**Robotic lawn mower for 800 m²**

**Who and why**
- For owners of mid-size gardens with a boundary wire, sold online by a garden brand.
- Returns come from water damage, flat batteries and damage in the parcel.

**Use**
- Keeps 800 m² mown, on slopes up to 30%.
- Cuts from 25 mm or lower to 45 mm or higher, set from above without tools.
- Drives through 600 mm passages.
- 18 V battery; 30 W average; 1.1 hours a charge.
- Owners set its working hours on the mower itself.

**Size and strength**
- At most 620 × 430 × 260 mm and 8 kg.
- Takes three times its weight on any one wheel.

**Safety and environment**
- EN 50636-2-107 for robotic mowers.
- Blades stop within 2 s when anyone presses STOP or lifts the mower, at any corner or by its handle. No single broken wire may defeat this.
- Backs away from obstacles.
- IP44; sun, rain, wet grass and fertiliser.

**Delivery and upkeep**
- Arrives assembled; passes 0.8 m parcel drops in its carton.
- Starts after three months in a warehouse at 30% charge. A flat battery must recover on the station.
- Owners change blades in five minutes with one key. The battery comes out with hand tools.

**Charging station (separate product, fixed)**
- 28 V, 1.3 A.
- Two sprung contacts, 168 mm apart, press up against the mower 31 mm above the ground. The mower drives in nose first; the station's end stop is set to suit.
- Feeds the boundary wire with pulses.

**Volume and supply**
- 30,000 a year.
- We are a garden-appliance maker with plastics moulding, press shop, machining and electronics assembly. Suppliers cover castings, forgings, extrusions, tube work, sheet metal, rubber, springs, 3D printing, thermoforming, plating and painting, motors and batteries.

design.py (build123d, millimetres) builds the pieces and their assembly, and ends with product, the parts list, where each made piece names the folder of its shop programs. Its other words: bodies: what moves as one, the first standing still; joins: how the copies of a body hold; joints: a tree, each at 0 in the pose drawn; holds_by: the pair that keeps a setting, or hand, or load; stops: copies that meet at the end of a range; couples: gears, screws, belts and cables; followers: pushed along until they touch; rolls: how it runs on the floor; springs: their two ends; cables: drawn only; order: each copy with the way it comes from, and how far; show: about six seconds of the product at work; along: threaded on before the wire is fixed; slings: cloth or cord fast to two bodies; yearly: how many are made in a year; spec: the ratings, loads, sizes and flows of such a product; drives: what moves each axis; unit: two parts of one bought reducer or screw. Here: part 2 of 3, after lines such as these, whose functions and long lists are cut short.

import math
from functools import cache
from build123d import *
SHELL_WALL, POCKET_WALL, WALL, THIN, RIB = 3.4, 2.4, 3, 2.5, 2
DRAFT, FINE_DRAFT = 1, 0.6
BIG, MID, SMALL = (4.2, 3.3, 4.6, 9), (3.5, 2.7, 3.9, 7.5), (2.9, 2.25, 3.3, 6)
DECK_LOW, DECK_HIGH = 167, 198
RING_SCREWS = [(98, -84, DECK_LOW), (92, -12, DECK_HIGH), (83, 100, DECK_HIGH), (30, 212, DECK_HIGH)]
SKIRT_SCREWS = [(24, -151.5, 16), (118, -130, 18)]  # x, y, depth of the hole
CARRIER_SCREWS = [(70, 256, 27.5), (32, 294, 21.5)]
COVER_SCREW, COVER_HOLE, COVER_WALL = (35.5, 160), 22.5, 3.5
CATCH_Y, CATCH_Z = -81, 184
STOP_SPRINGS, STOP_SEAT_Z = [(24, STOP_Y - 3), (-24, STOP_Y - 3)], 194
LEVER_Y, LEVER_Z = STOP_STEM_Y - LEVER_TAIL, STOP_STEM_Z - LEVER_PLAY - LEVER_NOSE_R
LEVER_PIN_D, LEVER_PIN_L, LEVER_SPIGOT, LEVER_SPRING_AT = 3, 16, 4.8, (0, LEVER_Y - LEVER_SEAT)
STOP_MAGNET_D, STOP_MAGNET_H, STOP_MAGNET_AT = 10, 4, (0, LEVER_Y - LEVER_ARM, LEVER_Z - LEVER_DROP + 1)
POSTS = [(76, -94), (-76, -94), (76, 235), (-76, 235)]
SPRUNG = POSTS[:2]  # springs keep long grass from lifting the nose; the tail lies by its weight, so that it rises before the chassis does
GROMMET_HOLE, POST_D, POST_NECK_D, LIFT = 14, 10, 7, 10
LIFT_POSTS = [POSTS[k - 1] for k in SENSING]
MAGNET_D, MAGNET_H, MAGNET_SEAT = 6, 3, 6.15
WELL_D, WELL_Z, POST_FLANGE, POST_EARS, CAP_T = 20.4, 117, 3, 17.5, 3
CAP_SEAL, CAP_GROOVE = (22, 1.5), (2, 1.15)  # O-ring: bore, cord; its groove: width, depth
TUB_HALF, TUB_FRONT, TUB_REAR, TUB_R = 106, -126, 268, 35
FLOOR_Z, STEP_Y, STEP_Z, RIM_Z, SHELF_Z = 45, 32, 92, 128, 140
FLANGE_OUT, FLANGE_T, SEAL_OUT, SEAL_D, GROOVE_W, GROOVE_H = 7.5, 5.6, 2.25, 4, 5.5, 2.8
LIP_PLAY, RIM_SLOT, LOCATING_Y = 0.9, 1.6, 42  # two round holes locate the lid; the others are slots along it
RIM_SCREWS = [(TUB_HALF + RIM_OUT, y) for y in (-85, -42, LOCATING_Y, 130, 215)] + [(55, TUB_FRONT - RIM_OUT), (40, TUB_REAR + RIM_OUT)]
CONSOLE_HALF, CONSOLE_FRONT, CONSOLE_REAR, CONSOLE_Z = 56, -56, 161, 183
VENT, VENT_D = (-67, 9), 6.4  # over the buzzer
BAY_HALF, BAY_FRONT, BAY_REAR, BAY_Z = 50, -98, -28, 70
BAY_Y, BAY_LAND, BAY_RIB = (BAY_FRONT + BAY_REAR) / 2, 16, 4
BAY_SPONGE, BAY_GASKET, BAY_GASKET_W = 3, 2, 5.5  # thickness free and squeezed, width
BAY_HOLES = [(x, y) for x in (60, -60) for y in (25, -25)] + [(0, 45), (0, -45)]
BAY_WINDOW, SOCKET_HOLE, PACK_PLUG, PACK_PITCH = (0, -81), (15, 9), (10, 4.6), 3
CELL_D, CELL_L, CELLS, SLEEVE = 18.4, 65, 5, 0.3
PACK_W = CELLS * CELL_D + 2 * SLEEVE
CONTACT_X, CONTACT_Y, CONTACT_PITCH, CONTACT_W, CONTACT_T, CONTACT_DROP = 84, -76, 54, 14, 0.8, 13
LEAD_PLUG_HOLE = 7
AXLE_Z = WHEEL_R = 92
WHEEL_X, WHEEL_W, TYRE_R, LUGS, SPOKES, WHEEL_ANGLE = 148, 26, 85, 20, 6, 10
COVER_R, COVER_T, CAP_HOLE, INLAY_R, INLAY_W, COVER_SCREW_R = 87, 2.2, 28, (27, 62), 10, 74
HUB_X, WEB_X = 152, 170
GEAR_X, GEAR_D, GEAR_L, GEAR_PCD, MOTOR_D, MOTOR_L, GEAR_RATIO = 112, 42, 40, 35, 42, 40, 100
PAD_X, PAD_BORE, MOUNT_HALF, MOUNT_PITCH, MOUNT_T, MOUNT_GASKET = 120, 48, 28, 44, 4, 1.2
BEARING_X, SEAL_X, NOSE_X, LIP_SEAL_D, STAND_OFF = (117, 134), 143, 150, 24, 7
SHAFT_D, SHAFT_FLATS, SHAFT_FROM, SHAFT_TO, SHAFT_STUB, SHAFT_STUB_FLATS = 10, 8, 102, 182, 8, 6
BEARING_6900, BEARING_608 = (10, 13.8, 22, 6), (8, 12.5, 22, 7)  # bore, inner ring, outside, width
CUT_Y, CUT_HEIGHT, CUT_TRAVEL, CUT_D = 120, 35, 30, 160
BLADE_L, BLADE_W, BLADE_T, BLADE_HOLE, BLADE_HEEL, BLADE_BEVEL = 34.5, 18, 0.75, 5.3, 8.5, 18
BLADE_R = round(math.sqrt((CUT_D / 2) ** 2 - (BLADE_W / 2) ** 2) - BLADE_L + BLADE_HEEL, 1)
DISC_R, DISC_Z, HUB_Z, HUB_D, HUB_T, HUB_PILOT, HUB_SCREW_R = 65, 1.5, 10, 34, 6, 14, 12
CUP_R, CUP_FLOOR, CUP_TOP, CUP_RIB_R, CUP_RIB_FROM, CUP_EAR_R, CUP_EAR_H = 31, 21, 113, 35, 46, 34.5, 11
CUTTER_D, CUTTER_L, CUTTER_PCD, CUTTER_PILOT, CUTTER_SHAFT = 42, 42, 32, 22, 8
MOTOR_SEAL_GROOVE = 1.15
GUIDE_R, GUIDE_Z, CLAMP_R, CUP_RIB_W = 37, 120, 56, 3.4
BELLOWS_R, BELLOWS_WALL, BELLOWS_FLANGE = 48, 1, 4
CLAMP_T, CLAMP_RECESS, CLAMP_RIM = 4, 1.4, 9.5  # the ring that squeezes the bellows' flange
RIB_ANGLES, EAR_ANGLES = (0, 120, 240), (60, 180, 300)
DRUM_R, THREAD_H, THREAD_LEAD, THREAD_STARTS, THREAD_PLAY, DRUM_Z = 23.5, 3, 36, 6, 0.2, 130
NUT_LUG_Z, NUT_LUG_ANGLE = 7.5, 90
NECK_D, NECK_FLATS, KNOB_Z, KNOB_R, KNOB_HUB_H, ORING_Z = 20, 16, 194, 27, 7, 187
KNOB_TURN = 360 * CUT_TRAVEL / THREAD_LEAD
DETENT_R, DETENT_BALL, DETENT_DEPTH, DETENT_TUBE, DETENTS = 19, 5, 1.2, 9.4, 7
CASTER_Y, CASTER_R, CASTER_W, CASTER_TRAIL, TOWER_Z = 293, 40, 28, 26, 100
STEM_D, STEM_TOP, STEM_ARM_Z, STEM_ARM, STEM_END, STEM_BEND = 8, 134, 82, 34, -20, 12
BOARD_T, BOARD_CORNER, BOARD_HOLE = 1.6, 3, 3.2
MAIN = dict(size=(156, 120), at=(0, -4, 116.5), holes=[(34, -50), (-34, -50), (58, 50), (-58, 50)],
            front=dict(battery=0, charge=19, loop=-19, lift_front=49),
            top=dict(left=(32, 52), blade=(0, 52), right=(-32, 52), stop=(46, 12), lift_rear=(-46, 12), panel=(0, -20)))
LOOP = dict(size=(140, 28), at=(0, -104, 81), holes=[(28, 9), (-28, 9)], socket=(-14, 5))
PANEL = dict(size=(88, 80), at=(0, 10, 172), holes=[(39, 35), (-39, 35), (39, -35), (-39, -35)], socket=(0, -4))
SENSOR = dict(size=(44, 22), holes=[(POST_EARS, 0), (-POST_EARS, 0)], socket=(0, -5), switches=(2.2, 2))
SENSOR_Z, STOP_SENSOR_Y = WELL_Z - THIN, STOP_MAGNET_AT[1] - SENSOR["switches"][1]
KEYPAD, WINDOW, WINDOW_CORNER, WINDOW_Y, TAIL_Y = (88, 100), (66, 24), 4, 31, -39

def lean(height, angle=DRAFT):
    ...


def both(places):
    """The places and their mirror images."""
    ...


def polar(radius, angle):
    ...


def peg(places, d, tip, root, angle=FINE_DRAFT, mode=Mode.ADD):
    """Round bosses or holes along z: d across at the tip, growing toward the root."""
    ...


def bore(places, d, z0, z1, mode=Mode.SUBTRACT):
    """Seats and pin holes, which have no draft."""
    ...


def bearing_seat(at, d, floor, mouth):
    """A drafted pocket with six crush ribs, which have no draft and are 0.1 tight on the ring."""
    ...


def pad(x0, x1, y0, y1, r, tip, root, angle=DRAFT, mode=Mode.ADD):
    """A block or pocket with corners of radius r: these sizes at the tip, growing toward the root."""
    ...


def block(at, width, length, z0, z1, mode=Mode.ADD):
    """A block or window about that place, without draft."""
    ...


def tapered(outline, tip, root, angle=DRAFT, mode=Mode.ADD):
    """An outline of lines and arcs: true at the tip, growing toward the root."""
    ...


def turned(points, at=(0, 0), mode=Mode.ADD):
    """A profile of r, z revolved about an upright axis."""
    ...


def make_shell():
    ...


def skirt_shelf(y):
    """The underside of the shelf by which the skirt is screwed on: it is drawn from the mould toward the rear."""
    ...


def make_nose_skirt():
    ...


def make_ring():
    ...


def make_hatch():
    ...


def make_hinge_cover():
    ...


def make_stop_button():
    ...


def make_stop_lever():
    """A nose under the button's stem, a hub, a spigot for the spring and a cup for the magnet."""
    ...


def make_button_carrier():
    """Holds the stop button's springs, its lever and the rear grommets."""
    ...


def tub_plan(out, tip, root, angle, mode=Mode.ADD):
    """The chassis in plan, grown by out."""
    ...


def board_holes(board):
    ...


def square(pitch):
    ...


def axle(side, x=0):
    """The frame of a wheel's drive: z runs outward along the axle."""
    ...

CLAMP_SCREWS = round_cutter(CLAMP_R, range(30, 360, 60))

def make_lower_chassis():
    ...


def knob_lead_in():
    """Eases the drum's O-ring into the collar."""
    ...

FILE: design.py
def make_upper_chassis():
    shelf, roof, lip = SHELF_Z - WALL, CONSOLE_Z - WALL, RIM_Z - 2.5
    cap_screws = [(x, y + side * POST_EARS) for x, y in POSTS for side in (1, -1)]
    sensor_screws = [(x + dx, y) for x, y in LIFT_POSTS for dx, _ in SENSOR["holes"]]
    stop_screws = [(dx, STOP_SENSOR_Y) for dx, _ in SENSOR["holes"]]
    knob, detent, panel_z = [(0, CUT_Y)], [(0, CUT_Y + DETENT_R)], PANEL["at"][2]
    with BuildPart() as lid:
        tub_plan(-WALL - LIP_PLAY, RIM_Z, SHELF_Z, -2)
        pad(-CONSOLE_HALF, CONSOLE_HALF, CONSOLE_FRONT, CONSOLE_REAR, 24, CONSOLE_Z, SHELF_Z, 2)
        fillet(lid.faces().sort_by(Axis.Z)[-1].edges(), 4.5)
        tub_plan(-WALL - LIP_PLAY, RIM_Z, lip, -15)  # the lip leads it into the tub
        with BuildSketch(Plane.XY.offset(RIM_Z)):
            with Locations((0, (TUB_FRONT + TUB_REAR) / 2)):
                RectangleRounded(2 * (TUB_HALF + FLANGE_OUT), TUB_REAR - TUB_FRONT + 2 * FLANGE_OUT, TUB_R + FLANGE_OUT)
            with Locations(*both(RIM_SCREWS)):
                Circle(5.5)
                Circle(BIG[2] / 2, mode=Mode.SUBTRACT)
            with Locations(*[(x, y) for x, y in both(RIM_SCREWS) if y != LOCATING_Y]):
                SlotCenterToCenter(RIM_SLOT, BIG[2], rotation=90, mode=Mode.SUBTRACT)
        extrude(amount=WALL)
        with BuildPart(mode=Mode.SUBTRACT) as room:
            tub_plan(-2 * WALL - LIP_PLAY + 0.1, lip, shelf, -2)
            pad(-CONSOLE_HALF + WALL, CONSOLE_HALF - WALL, CONSOLE_FRONT + WALL, CONSOLE_REAR - WALL, 21, roof, shelf, 2)
            fillet(room.faces().sort_by(Axis.Z)[-1].edges(), 1.5)
        with BuildPart():
            # wells of the shell's posts, bosses, and the knob's collar and detent
            peg(POSTS, WELL_D + 5, SENSOR_Z, shelf + 1)
            peg(cap_screws, SMALL[3], SHELF_Z - 10, shelf + 1)
            peg(sensor_screws, SMALL[3], SENSOR_Z, shelf + 1)
            peg(stop_screws, SMALL[3], SHELF_Z + 8, shelf + 1)
            peg(board_holes(PANEL), SMALL[3], panel_z, roof + 1)
            peg(knob, NECK_D + 6, KNOB_Z, roof + 1)
            peg(detent, DETENT_TUBE, KNOB_Z - 0.5, roof + 1)
            for y in (-40, 20, 80, 140):
                for side in (1, -1):
                    pad(side * (CONSOLE_HALF + 0.5), side * (TUB_HALF - 5.5), y - 0.9, y + 0.9, 0, shelf - 3, shelf + 1, FINE_DRAFT)
        with BuildPart(mode=Mode.SUBTRACT):
            peg(POSTS, WELL_D, WELL_Z, SHELF_Z)
            bore(cap_screws, SMALL[1], SHELF_Z - 8, SHELF_Z, Mode.ADD)
            bore(sensor_screws, SMALL[1], SENSOR_Z, SENSOR_Z + 8.8, Mode.ADD)
            bore(stop_screws, SMALL[1], shelf, shelf + 8.8, Mode.ADD)
            bore(board_holes(PANEL), SMALL[1], panel_z, panel_z + 8.8, Mode.ADD)
            peg(knob, NECK_D + 0.2, roof + THIN, KNOB_Z)
            add(knob_lead_in())
            peg(detent, DETENT_BALL + 0.2, CONSOLE_Z - 1, KNOB_Z)
            bore([VENT], VENT_D, shelf, SHELF_Z, Mode.ADD)
            pad(-WINDOW[0] / 2 + 4, WINDOW[0] / 2 - 4, WINDOW_Y - WINDOW[1] / 2 + 4, WINDOW_Y + WINDOW[1] / 2 - 4, 2, roof, CONSOLE_Z, 0)
            pad(-10, 10, TAIL_Y - 1.5, TAIL_Y + 1.5, 1, roof, CONSOLE_Z, 0)
            # the ticks of the height scale
            with BuildSketch(Plane(origin=(0, CUT_Y, CONSOLE_Z))):
                with PolarLocations(KNOB_R + 6.5, DETENTS, -90 - KNOB_TURN / 2, KNOB_TURN, endpoint=True):
                    Rectangle(6, 1.4)
            extrude(amount=-0.5)
    return lid.part


GASKET_EYE = STAND_OFF + 0.4
BAY_GASKET_WINDOW = (2 * BAY_HALF + 0.6, BAY_REAR - BAY_FRONT + 0.6, 4.3)  # width, length, corner
BAY_GASKET_OUTLINE = [size + sides * BAY_GASKET_W for size, sides in zip(BAY_GASKET_WINDOW, (2, 2, 1))]
PAD_CORNER, PAD_WINDOW, PAD_WINDOW_AT = 4, (24, 16), (BAY_WINDOW[0], BAY_WINDOW[1] - BAY_Y)


def make_battery_cover():
    half = (BAY_REAR - BAY_FRONT) / 2
    with BuildPart() as cover:
        with BuildSketch():
            RectangleRounded(2 * (BAY_HALF + BAY_LAND), 2 * (half + BAY_LAND), 10)
        extrude(amount=-WALL)
        pad(-BAY_HALF, BAY_HALF, -half, half, 4, BAY_RIB, 0)
        pad(-BAY_HALF + RIB, BAY_HALF - RIB, -half + RIB, half - RIB, 2, 0, BAY_RIB, mode=Mode.SUBTRACT)
        for y in (-20, 0, 20):
            pad(-BAY_HALF + 1, BAY_HALF - 1, y - 0.9, y + 0.9, 0, BAY_RIB, 0)
        pad(-0.9, 0.9, -half + 1, half - 1, 0, BAY_RIB, 0)
        bore(BAY_HOLES, STAND_OFF, 0, BAY_GASKET, Mode.ADD)  # the screws clamp these, not the gasket
        peg(BAY_HOLES, MID[2], BAY_GASKET, -WALL, mode=Mode.SUBTRACT)
    return cover.part


def make_battery_gasket():
    """Closed-cell EPDM sponge, inside the six screws. Squeezed by a third it pushes 0.4 N/mm, which bows the cover under 0.1 between them."""
    with BuildPart() as gasket:
        with BuildSketch():
            RectangleRounded(*BAY_GASKET_OUTLINE)
            RectangleRounded(*BAY_GASKET_WINDOW, mode=Mode.SUBTRACT)
        extrude(amount=BAY_SPONGE)
    return gasket.part


def make_battery_pad():
    with BuildPart() as foam:
        with BuildSketch():
            with Locations((0, -1)):
                RectangleRounded(PACK_W, CELL_L + 2, PAD_CORNER)
            with Locations(PAD_WINDOW_AT):
                RectangleRounded(*PAD_WINDOW, PAD_CORNER, mode=Mode.SUBTRACT)
        extrude(amount=6)
    return foam.part


CONTACT_FOOT, CONTACT_FLAT, CONTACT_SLOPE, CONTACT_BEND_R = 12, 16, 45, 2


def make_charging_contact():
    """A skid along x, which slides onto the station's spring. Its lead is soldered into its hollow, and lacquered."""
    run = CONTACT_DROP / math.tan(math.radians(CONTACT_SLOPE))
    half = [(CONTACT_FLAT / 2, -CONTACT_DROP), (CONTACT_FLAT / 2 + run, 0), (CONTACT_FLAT / 2 + run + CONTACT_FOOT, 0)]
    with BuildPart() as contact:
        with BuildSketch(Plane.XZ):
            with BuildLine():
                FilletPolyline(*[(-x, z - CONTACT_T / 2) for x, z in half[::-1]], *[(x, z - CONTACT_T / 2) for x, z in half], radius=CONTACT_BEND_R + CONTACT_T / 2)
            trace(line_width=CONTACT_T)
        extrude(amount=CONTACT_W / 2, both=True)
        bore(both([(CONTACT_PITCH / 2, 0)]), MID[2], -CONTACT_T, 0)
    return contact.part


# ---------------------------------------------------------------- shell posts

def make_shell_post():
    shoulder = DECK_LOW - 2 * WALL - WELL_Z
    neck, ball = shoulder + 3 * WALL, 4.8
    centre = neck + math.sqrt(ball ** 2 - (POST_NECK_D / 2) ** 2)
    with BuildPart() as post:
        turned([(0, 0), (WELL_D / 2 - 0.3, 0), (WELL_D / 2 - 0.3, POST_FLANGE - 0.1), (POST_D / 2, POST_FLANGE), (POST_D / 2, shoulder - 0.1),
                (POST_NECK_D / 2, shoulder), (POST_NECK_D / 2, centre), (0, centre)])
        with Locations((0, 0, centre)):
            Sphere(ball)
        peg([(0, 0)], 4.8, shoulder - 3, 0, mode=Mode.SUBTRACT)
        peg([(0, 0)], 3, centre + 2, shoulder - 3, mode=Mode.SUBTRACT)
        bore([(0, 0)], MAGNET_SEAT, 0, MAGNET_H)
    return post.part


def make_post_cap():
    """Guides the post, and seals its well with an O-ring."""
    sleeve, cord, (width, depth) = WELL_Z + POST_FLANGE + LIFT - SHELF_Z, sum(CAP_SEAL) / 2, CAP_GROOVE
    with BuildPart() as cap:
        with BuildSketch():
            Circle(15)
            SlotCenterToCenter(2 * POST_EARS, 9, rotation=90)
            with Locations((0, POST_EARS), (0, -POST_EARS)):
                Circle(SMALL[2] / 2, mode=Mode.SUBTRACT)
        extrude(amount=CAP_T)
        turned([(cord - width / 2, 0), (cord + width / 2, 0), (cord + width / 2, depth), (cord - width / 2, depth)], mode=Mode.SUBTRACT)
        peg([(0, 0)], 14.2, sleeve, 0)
        bore([(0, 0)], 16, CAP_T, CAP_T + 3, Mode.ADD)
        peg([(0, 0)], POST_D + 0.25, sleeve, CAP_T + 3, mode=Mode.SUBTRACT)
    return cap.part


def folds(line, wall):
    """A rubber wall along a line of r, z that falls all the way."""
    with BuildSketch(Plane.XZ, mode=Mode.PRIVATE) as section:
        with BuildLine():
            FilletPolyline(*line, radius=wall * 0.8)
        trace(line_width=wall)
    return revolve(section.sketch, Axis.Z)


def make_post_boot():
    wall, top, foot = 1.2, POST_D / 2 + 0.5, 8.15
    with BuildPart() as boot:
        folds([(top, 15.5), (top, 13), (9.5, 10.8), (7.4, 8.3), (10.2, 6), (foot, 3.8), (foot, 0)], wall)
    return boot.part


# ---------------------------------------------------------------- wheel drive, along z as it lies along x

def mount_plan():
    with BuildSketch(mode=Mode.PRIVATE) as plan:
        RectangleRounded(2 * MOUNT_HALF, 2 * MOUNT_HALF, MOUNT_HALF - MOUNT_PITCH / 2)
    return plan.sketch


def make_motor_mount():
    """Carries the gearmotor, two 6900 bearings and the lip seal."""
    flange, face = PAD_X + MOUNT_GASKET, GEAR_X + 3.5
    _, _, outside, width = BEARING_6900
    with BuildPart() as mount:
        tapered(mount_plan(), flange + MOUNT_T, flange)
        peg([(0, 0)], PAD_BORE - 0.1, GEAR_X, flange)
        peg([(0, 0)], PAD_BORE - 5.5, face, flange + MOUNT_T, mode=Mode.SUBTRACT)
        peg([(0, 0)], LIP_SEAL_D + 4.2, NOSE_X, face)
        bore(square(MOUNT_PITCH), STAND_OFF, PAD_X, flange, Mode.ADD)  # the screws clamp these, not the gasket
        with BuildPart(mode=Mode.PRIVATE) as rib:
            pad(outside / 2 + 1, PAD_BORE / 2 - 1.5, -0.9, 0.9, 0, flange + MOUNT_T, face - 1, FINE_DRAFT)
        with PolarLocations(0, 4):
            add(rib.part)
        add(bearing_seat((0, 0), outside, BEARING_X[0] + width, GEAR_X), mode=Mode.SUBTRACT)
        peg([(0, 0)], outside - 3, BEARING_X[0] + width, BEARING_X[1], DRAFT, Mode.SUBTRACT)
        add(bearing_seat((0, 0), outside, BEARING_X[1], NOSE_X), mode=Mode.SUBTRACT)
        peg([(0, 0)], LIP_SEAL_D - 0.1, SEAL_X, NOSE_X, mode=Mode.SUBTRACT)
        peg(square(MOUNT_PITCH), BIG[2] - 0.1, PAD_X, flange + MOUNT_T, mode=Mode.SUBTRACT)
        bore(square(GEAR_PCD / math.sqrt(2)), 3.4, GEAR_X, face)
    return mount.part


MOUNT_GASKET_HOLE = PAD_BORE + 0.4


def make_mount_gasket():
    with BuildPart() as gasket:
        with BuildSketch():
            add(mount_plan())
            Circle(MOUNT_GASKET_HOLE / 2, mode=Mode.SUBTRACT)
            with Locations(*square(MOUNT_PITCH)):
                Circle(GASKET_EYE / 2, mode=Mode.SUBTRACT)
        extrude(amount=1.5)
    return gasket.part


def double_d(d, flats, z0, z1, mode=Mode.ADD):
    with BuildSketch(Plane.XY.offset(z0), mode=Mode.PRIVATE) as section:
        Circle(d / 2)
        Rectangle(d, flats, mode=Mode.INTERSECT)
    return extrude(section.sketch, z1 - z0, mode=mode)


COLLAR_D, COLLAR_X, CLIP_GROOVE = 13, 114, (9.6, 1.1)  # groove for DIN 471 10
JOURNAL_D, TRACK_D = SHAFT_D + 0.01, SHAFT_D - 0.05  # m5 under the bearings; they slide over the seal's track
CLIP_X, SHAFT_END, SHAFT_THREAD, SHAFT_RELIEF = BEARING_X[1] + BEARING_6900[3] + 0.1, 0.5, (8, 1.25), (6.2, 2)


def make_wheel_shaft():
    seat, r, stub, end, clip = JOURNAL_D / 2, TRACK_D / 2, SHAFT_STUB / 2, SHAFT_END, CLIP_X
    major, relief, start = SHAFT_THREAD[0] / 2, SHAFT_RELIEF[0] / 2, WEB_X + SHAFT_RELIEF[1]
    with BuildPart() as shaft:
        turned([(0, SHAFT_FROM), (stub - end, SHAFT_FROM), (stub, SHAFT_FROM + end), (stub, COLLAR_X), (COLLAR_D / 2, COLLAR_X), (COLLAR_D / 2, BEARING_X[0]),
                (seat, BEARING_X[0]), (seat, clip), (CLIP_GROOVE[0] / 2, clip), (CLIP_GROOVE[0] / 2, clip + CLIP_GROOVE[1]), (r, clip + CLIP_GROOVE[1]),
                (r, WEB_X - 0.3), (r - 0.3, WEB_X), (relief, WEB_X), (relief, start), (major, start), (major, SHAFT_TO - 0.8), (major - 0.8, SHAFT_TO), (0, SHAFT_TO)])
        for side in (1, -1):
            pad(-6, 6, side * SHAFT_FLATS / 2, side * 7, 0, HUB_X, WEB_X, 0, Mode.SUBTRACT)
            pad(-6, 6, side * SHAFT_STUB_FLATS / 2, side * 7, 0, SHAFT_FROM, GEAR_X, 0, Mode.SUBTRACT)
    return shaft.part


def make_drive_wheel():
    middle, outer, web = WHEEL_X + WHEEL_W / 2, WHEEL_X + WHEEL_W, WEB_X - WALL
    with BuildPart() as wheel:
        turned([(TYRE_R - 0.25, WHEEL_X), (TYRE_R, middle), (TYRE_R - 0.25, outer), (TYRE_R - 3.4, outer), (TYRE_R - 3.5, WEB_X), (0, WEB_X), (0, HUB_X),
                (8.4, HUB_X), (8.6, web), (TYRE_R - 3.7, web), (TYRE_R - 3.3, WHEEL_X)])
        with BuildPart(mode=Mode.PRIVATE) as lugs:  # right across the tread; its inner half has studs between them, set off by half a pitch
            pad(TYRE_R - 1.5, WHEEL_R - 0.05, -2.2, 2.2, 1, middle, outer, -FINE_DRAFT)
            pad(TYRE_R - 1.5, WHEEL_R - 0.05, -2.2, 2.2, 1, middle, WHEEL_X, -FINE_DRAFT)
        with PolarLocations(0, LUGS):
            add(lugs.part)
        with BuildPart(mode=Mode.PRIVATE) as stud:
            pad(TYRE_R - 1.5, WHEEL_R - 0.05, -2.2, 2.2, 1, middle, WHEEL_X, -FINE_DRAFT)
        with PolarLocations(0, LUGS, 180 / LUGS):
            add(stud.part)
        with BuildPart(mode=Mode.PRIVATE) as rib:
            pad(7, TYRE_R - 2, -1, 1, 0, HUB_X + 1, web + 1, FINE_DRAFT)
        with PolarLocations(0, 2 * SPOKES, 90 / SPOKES):
            add(rib.part)
        double_d(SHAFT_D + 0.1, SHAFT_FLATS + 0.1, HUB_X, WEB_X, Mode.SUBTRACT)
        bore(COVER_SCREWS, SMALL[2], web, WEB_X)
    return wheel.part


COVER_SCREWS = [polar(COVER_SCREW_R, 120 * k) for k in range(3)]
COVER_X = WHEEL_X + WHEEL_W
FACE = [(COVER_R, 0.2), (COVER_R, 1.6), (COVER_R - 0.3, 5), (COVER_R - 2.3, 7), (79, 7.4), (72, 2.8), (33, 4.5), (25, 12.6), (0, 13.4)]  # r, height over the wheel
FACE_INSIDE = [(COVER_R - COVER_T, -1), (COVER_R - 2.4, 4.1), (COVER_R - 3.3, 4.9), (79.6, 5.2), (72.6, 0.6), (32, 2.3), (24.1, 10.4), (0, 10.4)]
SPOKE = [(21, 3, 8.6, 15, 21), (82, 2, 7.2, 19, 34)]  # r, foot, top, width at the top and at the foot


def wheel_face(profile, wall):
    """The dish of a wheel cover with its raised spokes, less a wall."""
    with BuildPart(mode=Mode.PRIVATE) as face:
        turned([(r, COVER_X + z) for r, z in [*profile, (0, profile[0][1])]])
        with BuildPart(mode=Mode.PRIVATE) as spoke:
            for r, foot, top, narrow, wide in SPOKE:
                with BuildSketch(Plane.YZ.offset(r)):
                    low, high, slim = COVER_X + foot - wall, COVER_X + top - wall, wall * 0.5
                    Polygon((slim - wide / 2, low), (wide / 2 - slim, low), (narrow / 2 - slim, high), (slim - narrow / 2, high), align=None)
            loft()
        with PolarLocations(0, SPOKES):
            add(spoke.part)
    return face.part


def inlay_bar(more, top, mode=Mode.ADD):
    return pad(INLAY_R[0] - more, INLAY_R[1] + more, -INLAY_W / 2 - more, INLAY_W / 2 + more, 3 + more, COVER_X + top, COVER_X + 3, DRAFT, mode)


def inlay_slots():
    with BuildPart(mode=Mode.PRIVATE) as slots:
        with BuildPart(mode=Mode.PRIVATE) as slot:
            inlay_bar(0.4, 17)
        with PolarLocations(0, SPOKES):
            add(slot.part)
    return slots.part


COLLAR_END = COVER_X + 1  # the hub cap catches behind it


def cap_hole():
    with BuildPart(mode=Mode.PRIVATE) as hole:
        peg([(0, 0)], CAP_HOLE, COVER_X + 15, COVER_X)
    return hole.part


def make_wheel_cover():
    with BuildPart() as cover:
        add(wheel_face(FACE, 0))
        add(wheel_face(FACE_INSIDE, COVER_T), mode=Mode.SUBTRACT)
        add(inlay_slots(), mode=Mode.SUBTRACT)
        peg([(0, 0)], CAP_HOLE + 3.6, COLLAR_END, COVER_X + 11)
        add(cap_hole(), mode=Mode.SUBTRACT)
        peg(COVER_SCREWS, SMALL[3], WEB_X, COVER_X + 6.5)
        bore(COVER_SCREWS, SMALL[1], WEB_X, WEB_X + 8.8)
    return cover.part


def make_spoke_insert():
    """Six bars on a ring that is caught between wheel and cover."""
    seat = COVER_X + FACE_INSIDE[-1][1]
    with BuildPart() as insert:
        with BuildPart(mode=Mode.PRIVATE) as bar:
            for wall, mode in ((0, Mode.ADD), (RIB, Mode.SUBTRACT)):
                with BuildPart(mode=mode):
                    inlay_bar(-wall, 17)
                    with Locations(Location((INLAY_R[0], 0, COVER_X + 16 - wall), (0, 6, 0))):
                        Box(100, 20, 10, align=(Align.CENTER, Align.CENTER, Align.MIN), mode=Mode.SUBTRACT)
            pad(19, INLAY_R[0] + 1, -3, 3, 0, COVER_X + 3, COVER_X + 5.5, 0)
        peg([(0, 0)], 41, COVER_X + 3, seat, -DRAFT)
        peg([(0, 0)], 41, COVER_X + 3, WEB_X, -DRAFT)
        peg([(0, 0)], 35.8, seat, WEB_X, DRAFT, Mode.SUBTRACT)
        with PolarLocations(0, SPOKES):
            add(bar.part)
    return insert.part


CAP_CATCH, CAP_LAND, CAP_BARB, CAP_ROOF = COLLAR_END - 0.5, 0.6, 0.7, COVER_X + 14.1


def cap_slits():
    with BuildPart(mode=Mode.PRIVATE) as slits:
        with BuildPart(mode=Mode.PRIVATE) as slit:
            pad(9, 16, -1.5, 1.5, 0, CAP_ROOF - 0.1, WEB_X)
        with PolarLocations(0, SPOKES):
            add(slit.part)
    return slits.part


def make_hub_cap():
    """Stands on the wheel's web. Its fingers bend 0.55 over 14 mm (0.7 % strain) and catch behind the cover's collar with a ramp,
    so that a screwdriver in the end of a slit prises it off."""
    r, catch = CAP_HOLE / 2 - 0.15, CAP_CATCH
    with BuildPart() as cap:
        turned([(0, COVER_X + 16), (8, COVER_X + 15.9), (r - 0.9, COVER_X + 15.6), (r - 0.15, COVER_X + 14.9), (r, catch + CAP_BARB), (r + CAP_BARB, catch),
                (r + CAP_BARB, catch - CAP_LAND), (r - 0.1, catch - 3), (r - 0.3, WEB_X), (r - 1.4, WEB_X), (r - 1.6, CAP_ROOF), (0, CAP_ROOF)])
        add(cap_slits(), mode=Mode.SUBTRACT)
    return cap.part


# ---------------------------------------------------------------- cutting unit, with z = 0 under the blades

CUP_EARS = [polar(CUP_EAR_R, a) for a in EAR_ANGLES]
BLADE_PIVOTS = [polar(BLADE_R, a) for a in RIB_ANGLES]
HUB_SCREWS = [polar(HUB_SCREW_R, a) for a in EAR_ANGLES]


def lead_notch():
    """Lets the motor's lead out of the cup."""
    with BuildPart(mode=Mode.PRIVATE) as notch:
        pad(-4, 4, -CUP_R - 2, -CUP_R + 6, 0, 50, CUP_TOP)
    return notch.part


def make_motor_cup():
    centre, seat = [(0, 0)], CUP_FLOOR + WALL
    with BuildPart() as cup:
        peg(centre, 2 * CUP_R, CUP_TOP, CUP_FLOOR, -FINE_DRAFT)
        with BuildPart(mode=Mode.PRIVATE) as rib:
            pad(CUP_R - 2.2, CUP_RIB_R, -CUP_RIB_W / 2, CUP_RIB_W / 2, 0, CUP_TOP, CUP_RIB_FROM, -FINE_DRAFT)
        with PolarLocations(0, len(RIB_ANGLES), RIB_ANGLES[0]):
            add(rib.part)
        peg(CUP_EARS, MID[3] + 0.5, CUP_TOP - CUP_EAR_H, CUP_TOP)
        peg(centre, 2 * (CUP_R - THIN), CUP_TOP, seat, -FINE_DRAFT, Mode.SUBTRACT)
        peg(centre, 54, CUP_FLOOR - 5.5, CUP_FLOOR)  # the labyrinth's outer collar
        peg(centre, 50, CUP_FLOOR, CUP_FLOOR - 5.5, mode=Mode.SUBTRACT)
        bore(centre, CUTTER_PILOT + 0.2, CUP_FLOOR, seat)
        bore(centre, CUTTER_PILOT + 4, seat - MOTOR_SEAL_GROOVE, seat)  # for an O-ring 22 x 1.5
        bore(square(CUTTER_PCD / math.sqrt(2)), 3.4, CUP_FLOOR, seat)
        peg(CUP_EARS, MID[1] - 0.1, CUP_TOP - CUP_EAR_H, CUP_TOP, mode=Mode.SUBTRACT)
        add(lead_notch(), mode=Mode.SUBTRACT)
    return cup.part


def thread_piece(profile, angle):
    """A profile of r, z swept over that angle of the height thread, centred on +x."""
    rise = THREAD_LEAD * angle / 360
    path = Wire([Edge.make_helix(THREAD_LEAD, rise, DRUM_R)])
    section = Face(Wire.make_polygon([(r, 0, z) for r, z in profile]))
    return Location((0, 0, -rise / 2), (0, 0, -angle / 2)) * Solid.sweep(section, path, is_frenet=True)


def tooth(r):
    """Half the width of the drum's thread at radius r; its flanks lean 30 degrees."""
    return THREAD_LEAD / THREAD_STARTS / 4 + (DRUM_R + THREAD_H / 2 - r) * math.tan(math.radians(30)) - THREAD_PLAY / 2


def groove(r):
    return THREAD_LEAD / THREAD_STARTS / 2 - tooth(r) - THREAD_PLAY


NUT_TIP_R, NUT_R = DRUM_R + 0.4, DRUM_R + THREAD_H + 0.4


def ramp_sector():
    """What bounds a ramp of the nut at its ends."""
    with BuildPart(mode=Mode.PRIVATE) as sector:
        with BuildSketch(mode=Mode.PRIVATE) as plan:
            Polygon(*[polar(r, side * (NUT_LUG_ANGLE / 2 - 2)) for r, side in ((5, -1), (60, -1), (60, 1), (5, 1))], align=None)
        tapered(plan.sketch, 8, -24)
    return sector.part


def make_cup_nut():
    """Three ramps, each with a lip that runs in the drum's thread; z = 0 lies on the cup."""
    tip, deep = NUT_TIP_R - 0.2, -16
    with BuildPart() as nut:
        ramp = thread_piece([(tip, -groove(tip)), (NUT_R, -groove(NUT_R)), (NUT_R + 0.25, deep), (NUT_R + 3.1, deep),
                             (NUT_R + 2.8, groove(NUT_R)), (NUT_R, groove(NUT_R)), (tip, groove(tip))], NUT_LUG_ANGLE) & ramp_sector()
        with Locations((0, 0, NUT_LUG_Z)), PolarLocations(0, 3, RIB_ANGLES[0]):
            add(ramp)
        pad(-40, 40, -40, 40, 0, 0, -20, 0, Mode.SUBTRACT)
        bore([(0, 0)], 2 * NUT_TIP_R, 0, 20)
        with BuildSketch():
            Circle(CUP_R + 0.5)
            with Locations(*CUP_EARS):
                Circle(4.5)
                Circle(MID[2] / 2, mode=Mode.SUBTRACT)
            Circle(NUT_R + 0.8, mode=Mode.SUBTRACT)
        extrude(amount=THIN)
    return nut.part


DRUM_TOP, DRUM_FLAT, KEY_TOP, KNOB_HOLE = CONSOLE_Z - WALL - 0.3, 21, KNOB_Z + KNOB_HUB_H, 10.8


def make_height_drum():
    """It has two flats where the mould parts. It stands at its true height."""
    pitch, top, centre = THREAD_LEAD / THREAD_STARTS, DRUM_TOP, [(0, 0)]
    root, crest, neck, key = DRUM_R - 0.4, DRUM_R + THREAD_H, NECK_D / 2, KEY_TOP
    with BuildPart() as drum:
        turned([(0, DRUM_Z), (DRUM_R, DRUM_Z), (DRUM_R, top - 0.3), (neck, top), (neck, ORING_Z - 1.45), (neck - 1.5, ORING_Z - 1.35), (neck - 1.5, ORING_Z + 1.35),
                (neck, ORING_Z + 1.45), (neck, key - 0.5), (neck - 0.5, key), (0, key)])
        turn = thread_piece([(root, -tooth(root)), (crest, -tooth(crest)), (crest, tooth(crest)), (root, tooth(root))], 150)
        first = CUT_HEIGHT + CUP_TOP + NUT_LUG_Z - 2.5 * pitch
        with Locations(*[(0, 0, first + k * pitch) for k in range(6)]), PolarLocations(0, 2):
            add(turn)
        with BuildSketch():
            edge = DRUM_FLAT - lean(30)
            Polygon((0, -DRUM_FLAT), (30, -edge), (30, edge), (0, DRUM_FLAT), (-30, edge), (-30, -edge), align=None)
        extrude(amount=key + 1, mode=Mode.INTERSECT)
        for side in (1, -1):
            pad(side * NECK_FLATS / 2, side * 12, -12, 12, 0, KNOB_Z, key, 0, Mode.SUBTRACT)
        with BuildPart(mode=Mode.SUBTRACT):
            peg(centre, 2 * (DRUM_R - THIN) - 0.6, top - THIN, DRUM_Z)
            pad(-30, 30, WALL - DRUM_FLAT, DRUM_FLAT - WALL, 0, top - THIN, DRUM_Z, FINE_DRAFT, Mode.INTERSECT)
            peg(centre, 11.6, key - THIN, top - THIN)
            peg(centre, 6.4, key - KNOB_HOLE - RIB, key, mode=Mode.SUBTRACT)
        bore(centre, MID[1], key - KNOB_HOLE, key)  # blind, since it lies inside the seal
    return drum.part


def make_height_knob():
    """z = 0 rests on the console's collar; the pointer shows to -y."""
    centre, skirt = [(0, 0)], CONSOLE_Z + 1.5 - KNOB_Z
    stop = 180 - KNOB_TURN / 2 - math.degrees(math.asin((DETENT_TUBE / 2 + 0.04) / DETENT_R))
    with BuildPart() as knob:
        peg(centre, 2 * KNOB_R, WALL, skirt, DRAFT)
        peg(centre, NECK_D + 6, KNOB_HUB_H + WALL, WALL, 2)
        fillet([e for e in knob.edges().filter_by(GeomType.CIRCLE) if e.arc_center.Z > 0], 1)
        for side in (1, -1):
            pad(side * (NECK_FLATS / 2 + WALL), side * 16, -12, 12, 0, WALL, KNOB_HUB_H + WALL, 2, Mode.SUBTRACT)
        peg([polar(KNOB_R - 0.6, 30 * k + 15) for k in range(12)], 3.6, WALL - 1.2, skirt, DRAFT)
        pad(-1.3, 1.3, -KNOB_R + 2, -11, 0, KNOB_HUB_H + 1, WALL - 1)
        pad(-1.3, 1.3, 11, KNOB_R - 8, 0, KNOB_HUB_H + 1, WALL - 1)
        peg(centre, 2 * (KNOB_R - THIN), 0, skirt, DRAFT, Mode.SUBTRACT)
        for side in (1, -1):  # the end stops, which meet the detent's tube
            with BuildPart(mode=Mode.PRIVATE) as rib:
                pad(NECK_D / 2 + 4.5, KNOB_R - 1, 0, -side * THIN, 0, -3, 0, 0)
            add(rib.part.rotate(Axis.Z, -90 + side * stop))
        with BuildSketch(mode=Mode.PRIVATE) as socket:
            Circle(NECK_D / 2 + 0.04)
            Rectangle(NECK_FLATS + 0.06, 30, mode=Mode.INTERSECT)
        tapered(socket.sketch, KNOB_HUB_H, 0, FINE_DRAFT, Mode.SUBTRACT)
        bore(centre, MID[2], KNOB_HUB_H, KNOB_HUB_H + WALL)
        with Locations((0, 0, DETENT_DEPTH - 2.7)), PolarLocations(DETENT_R, DETENTS, 90 - KNOB_TURN / 2, KNOB_TURN, endpoint=True):
            Sphere(2.7, mode=Mode.SUBTRACT)
    return knob.part


def make_cutter_bellows():
    """z = 0 lies on the chassis floor; it is drawn at the middle cutting height.
    62 mm of wall lie between flange and clip, which are 46 apart at the lowest cut; it then pulls with 7 N."""
    r, cuff, foot = BELLOWS_R, CUP_R - 0.55, CUT_HEIGHT + CUP_FLOOR - STEP_Z
    with BuildPart() as bellows:
        folds([(r, -0.8), (r, -6), (37, -10), (r, -15), (35, -20), (r - 2, -25), (cuff, -29), (cuff, foot)], BELLOWS_WALL)
        turned([(r - 0.6, 0), (r + BELLOWS_FLANGE, 0), (r + BELLOWS_FLANGE, -1.8), (r - 0.6, -1.8)])
    return bellows.part


def make_clamp_ring():
    """Its rim keeps it flat between the screws, so that the bellows' flange is squeezed all round."""
    screws = [(x, y - CUT_Y) for x, y in CLAMP_SCREWS]
    inner, recess, rim = BELLOWS_R + 0.8, BELLOWS_R + BELLOWS_FLANGE + 0.4, CLAMP_R + 4.5
    with BuildPart() as ring:
        turned([(inner, -CLAMP_RECESS), (recess, -CLAMP_RECESS), (recess, 0), (rim + WALL, 0), (rim + WALL - lean(CLAMP_RIM), -CLAMP_RIM),
                (rim + lean(CLAMP_RIM - CLAMP_T), -CLAMP_RIM), (rim, -CLAMP_T), (inner, -CLAMP_T)])
        fillet(ring.edges().filter_by_position(Axis.Z, -CLAMP_T, -CLAMP_T).sort_by(SortBy.LENGTH)[-1], 0.8)
        peg(screws, MID[2], -CLAMP_T, 0, mode=Mode.SUBTRACT)
    return ring.part


HUB_BORE, HUB_EDGE, HUB_PILOT_D, HUB_PILOT_L = CUTTER_SHAFT, 0.4, HUB_PILOT - 0.1, 5
SET_SCREW_Z, SET_SCREW_L, SET_SCREW_ROOM, CUTTER_FLAT = HUB_Z + HUB_T / 2, 8, (3.4, 11), 3.5  # room: its size, and the radius where the thread begins


def make_disc_hub():
    r, hole, pilot, nose, top, edge = HUB_D / 2, HUB_BORE / 2, HUB_PILOT_D / 2, HUB_Z - HUB_PILOT_L, HUB_Z + HUB_T, HUB_EDGE
    with BuildPart() as hub:
        turned([(hole, nose), (pilot - edge, nose), (pilot, nose + edge), (pilot, HUB_Z), (r - edge, HUB_Z), (r, HUB_Z + edge), (r, top), (hole + edge, top), (hole, top - edge)])
        bore(HUB_SCREWS, 4, HUB_Z, top)  # M4
        for d, start in ((3, 0), SET_SCREW_ROOM):  # M3
            with BuildSketch(Plane(origin=(start, 0, SET_SCREW_Z), z_dir=(1, 0, 0))):
                Circle(d / 2)
            extrude(amount=r, mode=Mode.SUBTRACT)
    return hub.part


def make_cutting_disc():
    under, top = HUB_Z - WALL, DISC_Z + WALL
    with BuildPart() as disc:
        turned([(HUB_PILOT / 2 + 0.05, under), (23, under), (42, DISC_Z), (DISC_R - 1.5, DISC_Z), (DISC_R, top - 1), (DISC_R - 0.1, top + 3), (DISC_R - 2.2, top + 3),
                (DISC_R - 2.4, top), (42.4, top), (23.2, HUB_Z), (23, HUB_Z + 8), (21.2, HUB_Z + 8), (21, HUB_Z), (HUB_PILOT / 2 + 0.05, HUB_Z)])
        peg(BLADE_PIVOTS, 10, DISC_Z + 8, top - 1)
        bore(BLADE_PIVOTS, 5, DISC_Z, DISC_Z + 8)  # for inserts M4 x 6
        bore(HUB_SCREWS, 4.5, under, HUB_Z)
    return disc.part


BLADE_OUTLINE = [(-BLADE_HEEL, -3), (-BLADE_HEEL + 6, -BLADE_W / 2), (BLADE_L - BLADE_HEEL, -BLADE_W / 2),
                 (BLADE_L - BLADE_HEEL, BLADE_W / 2), (-BLADE_HEEL + 6, BLADE_W / 2), (-BLADE_HEEL, 3)]
BLADE_LAND, BLADE_CORNER = 0.1, 0.6


def make_blade():
    run = (BLADE_T - BLADE_LAND) / math.tan(math.radians(BLADE_BEVEL))
    with BuildPart() as blade:
        with BuildSketch():
            Polygon(*BLADE_OUTLINE, align=None)
            fillet(vertices(), BLADE_CORNER)
            Circle(BLADE_HOLE / 2, mode=Mode.SUBTRACT)
        extrude(amount=BLADE_T)
        with BuildSketch(Plane.YZ):  # both long edges cut, since the disc turns either way
            for side in (1, -1):
                Polygon(*[(side * BLADE_W / 2, BLADE_LAND), (side * BLADE_W / 2, BLADE_T), (side * (BLADE_W / 2 - run), BLADE_T)][::side], align=None)
        extrude(amount=40, both=True, mode=Mode.SUBTRACT)
    return blade.part

BLADE_SCREW_HEAD = [(0, -2.6), (3.4, -2.6), (4.5, -1.6), (4.5, 0), (2.5, 0), (2.5, DISC_Z)]
BLADE_SCREW_BLANK, BLADE_SCREW_RELIEF, BLADE_SCREW_THREAD, BLADE_SCREW_TIP, BLADE_SCREW_KEY = 3.54, 3.1, DISC_Z + 1.2, DISC_Z + 6.5, (3, 2)


def make_blade_screw():
    """M4, with a shoulder on which the blade swings."""
    with BuildPart() as screw:
        turned([*BLADE_SCREW_HEAD, (BLADE_SCREW_RELIEF / 2, DISC_Z), (BLADE_SCREW_RELIEF / 2, BLADE_SCREW_THREAD), (2, BLADE_SCREW_THREAD),
                (2, BLADE_SCREW_TIP), (0, BLADE_SCREW_TIP)])
        with BuildSketch(Plane.XY.offset(BLADE_SCREW_HEAD[0][1])):
            RegularPolygon(BLADE_SCREW_KEY[0] / 2, 6, major_radius=False)
        extrude(amount=BLADE_SCREW_KEY[1], mode=Mode.SUBTRACT)
    return screw.part


# ---------------------------------------------------------------- caster

STEM_PATH = [(0, 0, STEM_TOP), (0, 0, STEM_ARM_Z), (STEM_ARM, 0, STEM_ARM_Z), (STEM_ARM, CASTER_TRAIL, CASTER_R), (STEM_END, CASTER_TRAIL, CASTER_R)]

STEM_PIN_D = 2.5  # the inner rings rest on two cross pins, which lie where the stem's bending stress is nil
STEM_PINS = [((0, 0, TOWER_Z - STEM_PIN_D / 2), (1, 0, 0)), ((CASTER_W / 2 + STEM_PIN_D / 2, CASTER_TRAIL, CASTER_R), (0, 1, 0))]


def make_caster_stem():
    with BuildPart() as stem:
        with BuildLine():
            FilletPolyline(*STEM_PATH, radius=STEM_BEND)
        with BuildSketch(Plane.XY.offset(STEM_TOP)):
            Circle(STEM_D / 2)
        sweep()
        chamfer(stem.faces().filter_by(GeomType.PLANE).edges(), 0.5)
        for at, along in STEM_PINS:
            with BuildSketch(Plane(at, z_dir=along)):
                Circle(STEM_PIN_D / 2)
            extrude(amount=STEM_D, both=True, mode=Mode.SUBTRACT)
    return stem.part


def make_caster_wheel():
    half, (_, _, outside, width) = CASTER_W / 2, BEARING_608
    side = [(CASTER_R, 0), (CASTER_R - 0.3, 7), (CASTER_R - 1, 12), (CASTER_R - 2, half), (CASTER_R - 3.8, half), (CASTER_R - 4.1, 1.5), (14.2, 1.5), (14, half),
            (9.9, half), (9.6, 0)]
    with BuildPart() as wheel:
        turned(side + [(r, -z) for r, z in side[-2:0:-1]])
        with BuildPart(mode=Mode.PRIVATE) as rib:
            for tip in (half - 3, 3 - half):
                pad(13, CASTER_R - 3, -0.8, 0.8, 0, tip, 0, FINE_DRAFT)
        with PolarLocations(0, 6):
            add(rib.part)
        add([bearing_seat((0, 0), outside, side * (half - width), side * half) for side in (1, -1)], mode=Mode.SUBTRACT)
    return wheel.part


# ---------------------------------------------------------------- boards and display window

def bare_board(board):
    with BuildPart() as blank:
        with BuildSketch():
            RectangleRounded(*board["size"], BOARD_CORNER)
            with Locations(*board["holes"]):
                Circle(BOARD_HOLE / 2, mode=Mode.SUBTRACT)
        extrude(amount=BOARD_T)
    return blank.part


def make_main_board():
    return bare_board(MAIN)


def make_loop_board():
    return bare_board(LOOP)


def make_panel_board():
    return bare_board(PANEL)


def make_sensor_board():
    return bare_board(SENSOR)


def make_display_window():
    with BuildPart() as window:
        with BuildSketch():
            RectangleRounded(*WINDOW, WINDOW_CORNER)
        extrude(amount=1)
    return window.part


# ---------------------------------------------------------------- bought parts

def key_socket(flats, z, depth):
    with BuildSketch(Plane.XY.offset(z), mode=Mode.PRIVATE) as section:
        RegularPolygon(flats / 2, 6, major_radius=False)
    extrude(section.sketch, -depth, mode=Mode.SUBTRACT)


def tapping_screw(d, length):
    with BuildPart() as screw:
        turned([(0, -length), (0.1 * d, -length), (d / 2, 0.8 * d - length), (d / 2, 0), (0.95 * d, 0), (0.95 * d, 0.48 * d), (0.62 * d, 0.83 * d), (0, 0.83 * d)])
        key_socket(0.75 * d, 0.83 * d, 0.45 * d)
    return screw.part


def machine_screw(d, length, head, rim, top, height):
    with BuildPart() as screw:
        turned([(0, -length), (0.38 * d, -length), (d / 2, 0.12 * d - length), (d / 2, 0), (head / 2, 0), (head / 2, rim), (top / 2, height), (0, height)])
        key_socket(2.5, height, 1.3)
    return screw.part


def plain_ring(inner, outer, height):
    with BuildPart() as ring:
        bore([(0, 0)], outer, 0, height, Mode.ADD)
        if inner:
            bore([(0, 0)], inner, 0, height)
    return ring.part


def bearing_rings(size):
    inner, race, outer, width = size
    return plain_ring(inner, race, width), plain_ring(race + 0.6, outer, width)


def revolved(*points):
    with BuildPart() as part:
        turned(points)
    return part.part


def grommet(inner, hole, barb, flange):
    """Pushed in from below, barb first; its groove takes the wall from z = 0 to -3."""
    a, b, c = inner / 2, hole / 2, flange / 2
    return revolved((a, 3), (b - 0.5, 3), (barb / 2, 1), (barb / 2, 0), (b, 0), (b, -WALL), (c, -WALL), (c, -WALL - 1.5), (c - 1.5, -2 * WALL), (a, -2 * WALL))


def make_wheel_nut():
    with BuildPart() as nut:
        with BuildSketch():
            RegularPolygon(6.5, 6, major_radius=False)
        extrude(amount=6.8)
        turned([(0, 6.8), (6.1, 6.8), (5.2, 9.2), (0, 9.2)])
        bore([(0, 0)], 8, 0, 9.2)
    return nut.part


def make_circlip():
    with BuildPart() as clip:
        with BuildSketch():
            with Locations((0, 0.35)):
                Circle(6.3)
            with Locations((2, -6.3), (-2, -6.3)):
                Circle(1.6)
                Circle(0.7, mode=Mode.SUBTRACT)
            Circle(CLIP_GROOVE[0] / 2, mode=Mode.SUBTRACT)
            with Locations((0, -6)):
                Rectangle(1, 6, mode=Mode.SUBTRACT)
        extrude(amount=1)
    return clip.part


def make_chassis_seal():
    with BuildPart() as seal:
        with BuildSketch(mode=Mode.PRIVATE) as plan:
            with Locations((0, (TUB_FRONT + TUB_REAR) / 2)):
                RectangleRounded(2 * (TUB_HALF + SEAL_OUT), TUB_REAR - TUB_FRONT + 2 * SEAL_OUT, TUB_R + SEAL_OUT)
        path = plan.wires()[0]
        with BuildSketch(Plane(path @ 0, z_dir=path % 0)):
            Circle(SEAL_D / 2)
        sweep(path=path)
    return seal.part


def make_battery():
    """Five 18650 cells in a sleeve, with the protection board across one end and the plug on top."""
    r = CELL_D / 2 + SLEEVE
    with BuildPart() as pack:
        with BuildSketch(Plane.XZ):
            with Locations((0, r)):
                with GridLocations(CELL_D, 0, CELLS, 1):
                    Circle(r)
                Rectangle(CELL_D * (CELLS - 1), CELL_D - 4)
        extrude(amount=CELL_L / 2, both=True)
        pad(-40, 40, -CELL_L / 2 - 2, -CELL_L / 2 + 1, 0, 2, CELL_D - 1, 0)
        block(PAD_WINDOW_AT, *PACK_PLUG, CELL_D - 3, CELL_D + 12)
    return pack.part


def make_battery_socket():
    """z = 0 lies under the bay's roof; two ears spring out above it."""
    (width, length), centre = SOCKET_HOLE, (0, 0)
    with BuildPart() as socket:
        block(centre, width + 5, length + 4, -1.2, 0)
        block(centre, width - 0.2, length - 0.2, 0, 2)
        block(centre, width - 2.8, length - 0.2, 2, 11)
        with BuildSketch(Plane.XZ):
            for side in (1, -1):
                ear = [(width / 2 - 2.2, 11), (width / 2 - 0.3, WALL), (width / 2 + 0.5, WALL), (width / 2 - 1.4, 11)]
                Polygon(*[(side * x, z) for x, z in ear][::side], align=None)
        extrude(amount=2, both=True)
        block(centre, PACK_PLUG[0] + 0.06, PACK_PLUG[1] + 0.06, -1.2, 8.5, Mode.SUBTRACT)
        bore([(k * PACK_PITCH, 0) for k in (-1, 0, 1)], 2.2, 8, 11)
    return socket.part


def make_keypad():
    with BuildPart() as foil:
        with BuildSketch():
            RectangleRounded(*KEYPAD, 8)
            with Locations((0, WINDOW_Y)):
                RectangleRounded(WINDOW[0] + 0.6, WINDOW[1] + 0.6, WINDOW_CORNER + 0.3, mode=Mode.SUBTRACT)
        extrude(amount=1)
        with BuildSketch(Plane(origin=(0, -14, 1))):
            Circle(19)
            Circle(9, mode=Mode.SUBTRACT)
            Rectangle(40, 1.5, rotation=45, mode=Mode.SUBTRACT)
            Rectangle(40, 1.5, rotation=-45, mode=Mode.SUBTRACT)
            Circle(7.5)
            with GridLocations(62, 24, 2, 2):
                RectangleRounded(16, 13, 3)
        extrude(amount=0.6)
    return foil.part


def make_display():
    with BuildPart() as display:
        pad(-32, 32, -11, 11, 1, 0, 6, 0)
    return display.part


def motor_can(d, z0, z1, rotor, shaft):
    """A brushless motor's can with its winding and end bells."""
    r = d / 2
    turned([(shaft / 2 + 0.05, z1), (r - 0.5, z1), (r, z1 - 0.5), (r, z0 + 1), (r - 1, z0), (0, z0), (0, z0 + 2), (shaft / 2 + 0.05, z0 + 2), (shaft / 2 + 0.05, z0 + 7),
            (rotor / 2 + 0.5, z0 + 7), (rotor / 2 + 0.5, z1 - 7), (shaft / 2 + 0.05, z1 - 7)])


def motor_rotor(z0, z1, rotor, shaft, tip):
    return revolved((0, z0 + 2.2), (shaft / 2, z0 + 2.2), (shaft / 2, z0 + 7.2), (rotor / 2, z0 + 7.2), (rotor / 2, z1 - 7.2), (shaft / 2, z1 - 7.2),
                    (shaft / 2, tip - 0.4), (shaft / 2 - 0.4, tip), (0, tip))


GEAR_BACK, CARRIER_X = GEAR_X - GEAR_L, SHAFT_FROM - 3
GEAR_HOLES, CUTTER_HOLES = square(GEAR_PCD / math.sqrt(2)), square(CUTTER_PCD / math.sqrt(2))


def make_wheel_stator():
    with BuildPart() as can:
        motor_can(MOTOR_D, GEAR_BACK - MOTOR_L, GEAR_BACK, 22, 4)
    return can.part


def make_gearbox_case():
    r = GEAR_D / 2
    with BuildPart() as case:
        turned([(2.2, GEAR_BACK), (r - 1, GEAR_BACK), (r, GEAR_BACK + 1), (r, GEAR_X), (10.95, GEAR_X), (10.95, GEAR_X + 1.5), (7.1, GEAR_X + 1.5), (7.1, SHAFT_FROM + 2.1),
                (14, SHAFT_FROM + 2.1), (14, CARRIER_X - 0.2), (2.2, CARRIER_X - 0.2)])
        bore(GEAR_HOLES, 3, GEAR_X - 7, GEAR_X)
    return case.part


def make_gearbox_carrier():
    with BuildPart() as carrier:
        turned([(0, CARRIER_X), (13.5, CARRIER_X), (13.5, SHAFT_FROM + 2), (7, SHAFT_FROM + 2), (7, GEAR_X - 0.5), (0, GEAR_X - 0.5)])
        double_d(SHAFT_STUB + 0.06, SHAFT_STUB_FLATS + 0.06, SHAFT_FROM - 0.5, GEAR_X, Mode.SUBTRACT)
    return carrier.part


def make_blade_stator():
    """z runs down from its face."""
    with BuildPart() as can:
        motor_can(CUTTER_D, -CUTTER_L, 0, 24, CUTTER_SHAFT)
        turned([(CUTTER_SHAFT / 2 + 0.05, 0), (CUTTER_PILOT / 2, 0), (CUTTER_PILOT / 2, 2), (CUTTER_SHAFT / 2 + 0.05, 2)])
        bore(CUTTER_HOLES, 3, -6.5, 0)
    return can.part


def make_blade_rotor():
    """The set screw stands in a notch of its shaft, so that the hub can't slide off."""
    face = CUP_FLOOR + WALL
    with BuildPart() as rotor:
        add(motor_rotor(-CUTTER_L, 0, 24, CUTTER_SHAFT - 0.02, face - HUB_Z + HUB_PILOT_L))
        pad(-CUTTER_SHAFT, -CUTTER_FLAT, -3, 3, 0, face - SET_SCREW_Z - 1.7, face - SET_SCREW_Z + 1.7, 0, Mode.SUBTRACT)
    return rotor.part


def make_set_screw():
    with BuildPart() as screw:
        turned([(0, -SET_SCREW_L), (1.1, -SET_SCREW_L), (1.5, 0.4 - SET_SCREW_L), (1.5, 0), (0, 0)])
        key_socket(1.5, 0, 2)
    return screw.part


def make_lever_pin():
    with BuildPart() as pin:
        bore([(0, 0)], LEVER_PIN_D, 0, LEVER_PIN_L, Mode.ADD)
        chamfer(pin.edges().filter_by(GeomType.CIRCLE), 0.3)
    return pin.part


def o_ring(inner, cord):
    with BuildPart() as ring:
        Torus((inner + cord) / 2, cord / 2)
    return ring.part


def make_detent_ball():
    with BuildPart() as ball:
        Sphere(DETENT_BALL / 2)
    return ball.part


# Springs: wire, outside, active coils, free and fitted length
POST_SPRING = (1, 17.5, 4, 25, SHELF_Z - WELL_Z - POST_FLANGE)
STOP_SPRING = (0.6, 8, 11, 35, STOP_SEAT_Z - DECK_LOW)
LEVER_SPRING = (0.4, 6, 8, 21, DECK_LOW - WALL - LEVER_Z - THIN / 2)
BALL_Z = KNOB_Z + DETENT_DEPTH - DETENT_BALL / 2
DETENT_SPRING = (0.55, 4.6, 6, 12, round(BALL_Z - math.sqrt((DETENT_BALL / 2) ** 2 - 1.75 ** 2) - CONSOLE_Z + 1, 1))


def coil(wire, outside, coils, free, fitted):
    return plain_ring(outside - 2 * wire, outside, fitted)


def make_post_spring():
    return coil(*POST_SPRING)


def make_stop_spring():
    return coil(*STOP_SPRING)


def make_lever_spring():
    return coil(*LEVER_SPRING)


def make_detent_spring():
    return coil(*DETENT_SPRING)


# ---------------------------------------------------------------- assembly

FLIP, SIDES = Rot(0, 180, 0), (1, -1)
CUTTER = Pos(0, CUT_Y, CUT_HEIGHT)
CUTTER_FACE = CUTTER * Pos(0, 0, CUP_FLOOR + WALL) * FLIP
COVER_Z = FLOOR_Z - BAY_GASKET
SENSORS = [*[(*at, SENSOR_Z) for at in LIFT_POSTS], (0, STOP_SENSOR_Y, SHELF_Z - WALL)]
TOWER_BEARINGS = [Pos(0, CASTER_Y, z) for z in (TOWER_Z, RIM_Z - BEARING_608[3])]
CASTER_AXLE = Plane(origin=(0, CASTER_Y + CASTER_TRAIL, CASTER_R), x_dir=(0, 1, 0), z_dir=(1, 0, 0)).location
CASTER_BEARINGS = [CASTER_AXLE * Pos(0, 0, z) for z in (CASTER_W / 2 - BEARING_608[3], -CASTER_W / 2)]


def wheel_frame(side):
    return axle(side) * Rot(0, 0, WHEEL_ANGLE)


def from_above(places, z):
    return [Pos(x, y, z) for x, y, *_ in places]


def from_below(places, z):
    return [Pos(x, y, z) * FLIP for x, y, *_ in places]


if __name__ == "__main__":
    big_screw, long_screw, mid_screw, small_screw = (tapping_screw(*size) for size in ((4.2, 16), (3.5, 13), (3.5, 9.5), (2.9, 9.5)))
    m3_screw, m4_screw = machine_screw(3, 8, 5.6, 1.1, 3.2, 2.4), machine_screw(4, 8, 7.6, 0.6, 3.4, 2.2)
    (drive_inner, drive_outer), (caster_inner, caster_outer) = bearing_rings(BEARING_6900), bearing_rings(BEARING_608)
    magnet, insert, washer = plain_ring(0, MAGNET_D, MAGNET_H), revolved((2, 0), (2.5, 0), (2.5, -6), (2, -6)), plain_ring(8.4, 16, 1.6)
    lip_seal = revolved((12.15, 0), (12.15, 7), (6.5, 7), (4.8, 5.5), (4.8, 1), (6.5, 1), (6.5, 5), (10.3, 5), (10.3, 0))
    push_ring = revolved((4, 0), (6, 0), (6, 0.4), (7.5, 0.6), (7.5, 1), (5.5, 0.8), (4, 1.5))
    spacer, stem_pin = plain_ring(STEM_D + 0.2, 12, CASTER_W - 2 * BEARING_608[3]), plain_ring(1.5, STEM_PIN_D + 0.04, 12)
    vent = revolved((1.5, -5), (3.2, -5), (3.6, -3.6), (3.6, -3), (3.2, -3), (3.2, 0), (6, 0), (6, 3), (5, 4), (0, 4), (0, 2), (1.5, 2))
    post_grommet, lead_plug = grommet(POST_NECK_D, GROMMET_HOLE, 16, 20), grommet(2, LEAD_PLUG_HOLE + 0.4, 8.4, 11)
    post, cap, boot, post_spring, stop_spring = make_shell_post(), make_post_cap(), make_post_boot(), make_post_spring(), make_stop_spring()
    cap_seal = o_ring(*CAP_SEAL)
    mount, gasket, shaft, circlip, nut = make_motor_mount(), make_mount_gasket(), make_wheel_shaft(), make_circlip(), make_wheel_nut()
    stator, case, carrier = make_wheel_stator(), make_gearbox_case(), make_gearbox_carrier()
    rotor = motor_rotor(GEAR_BACK - MOTOR_L, GEAR_BACK, 22, 4, CARRIER_X - 0.5)
    wheel, cover, spokes, hub_cap = make_drive_wheel(), make_wheel_cover(), make_spoke_insert(), make_hub_cap()
    blade, blade_screw, contact, sensor = make_blade(), make_blade_screw(), make_charging_contact(), make_sensor_board()
    assembly = Compound(children=[
        make_lower_chassis(),  # Lower chassis-1
        make_upper_chassis(),  # Upper chassis-1
        Pos(0, 0, RIM_Z - GROOVE_H / 2) * make_chassis_seal(),  # Chassis seal-1
        *[at * big_screw for at in from_above(both(RIM_SCREWS), RIM_Z + WALL)],  # Rim screw
        Pos(*VENT, SHELF_Z) * vent,  # Vent-1
        make_shell(),  # Shell-1
        make_nose_skirt(),  # Nose skirt-1
        make_ring(),  # Ring-1
        make_hatch(),  # Hatch-1
        make_hinge_cover(),  # Hinge cover-1
        make_stop_button(),  # Stop button-1
        make_button_carrier(),  # Button carrier-1
        *[at * stop_spring for at in from_above(STOP_SPRINGS, DECK_LOW)],  # Stop spring
        make_stop_lever(),  # Stop lever-1
        Pos(-LEVER_PIN_L / 2, LEVER_Y, LEVER_Z) * Rot(0, 90, 0) * make_lever_pin(),  # Lever pin-1
        Pos(*LEVER_SPRING_AT, LEVER_Z + THIN / 2) * make_lever_spring(),  # Lever spring-1
        Pos(*STOP_MAGNET_AT) * plain_ring(0, STOP_MAGNET_D, STOP_MAGNET_H),  # Stop magnet-1
        *[Pos(0, CATCH_Y, z) * magnet for z in (CATCH_Z - MAGNET_H, CATCH_Z)],  # Catch magnet
        *[Pos(x, y, z - WALL) * FLIP * long_screw for x, y, z in both(RING_SCREWS)],  # Ring screw
        *[at * long_screw for at in from_below(both([COVER_SCREW]), DECK_HIGH - WALL)],  # Hinge screw
        *[at * long_screw for at in from_below(both(CARRIER_SCREWS), DECK_LOW - WALL)],  # Carrier screw
        *[Pos(x, y, skirt_shelf(y - 2)) * FLIP * long_screw for x, y, _ in both(SKIRT_SCREWS)],  # Skirt screw
        *[at * post_grommet for at in from_above(POSTS, DECK_LOW)],  # Post grommet
        *[at * post for at in from_above(POSTS, WELL_Z)],  # Shell post
        *[at * magnet for at in from_above(LIFT_POSTS, WELL_Z)],  # Lift magnet
        *[at * post_spring for at in from_above(SPRUNG, WELL_Z + POST_FLANGE)],  # Post spring
        *[at * cap for at in from_above(POSTS, SHELF_Z)],  # Post cap
        *[at * cap_seal for at in from_above(POSTS, SHELF_Z + CAP_GROOVE[1] / 2)],  # Cap seal
        *[at * boot for at in from_above(POSTS, SHELF_Z + CAP_T)],  # Post boot
        *[Pos(x, y + side * POST_EARS, SHELF_Z + CAP_T) * small_screw for x, y in POSTS for side in SIDES],  # Cap screw
        *[axle(side) * mount for side in SIDES],  # Motor mount
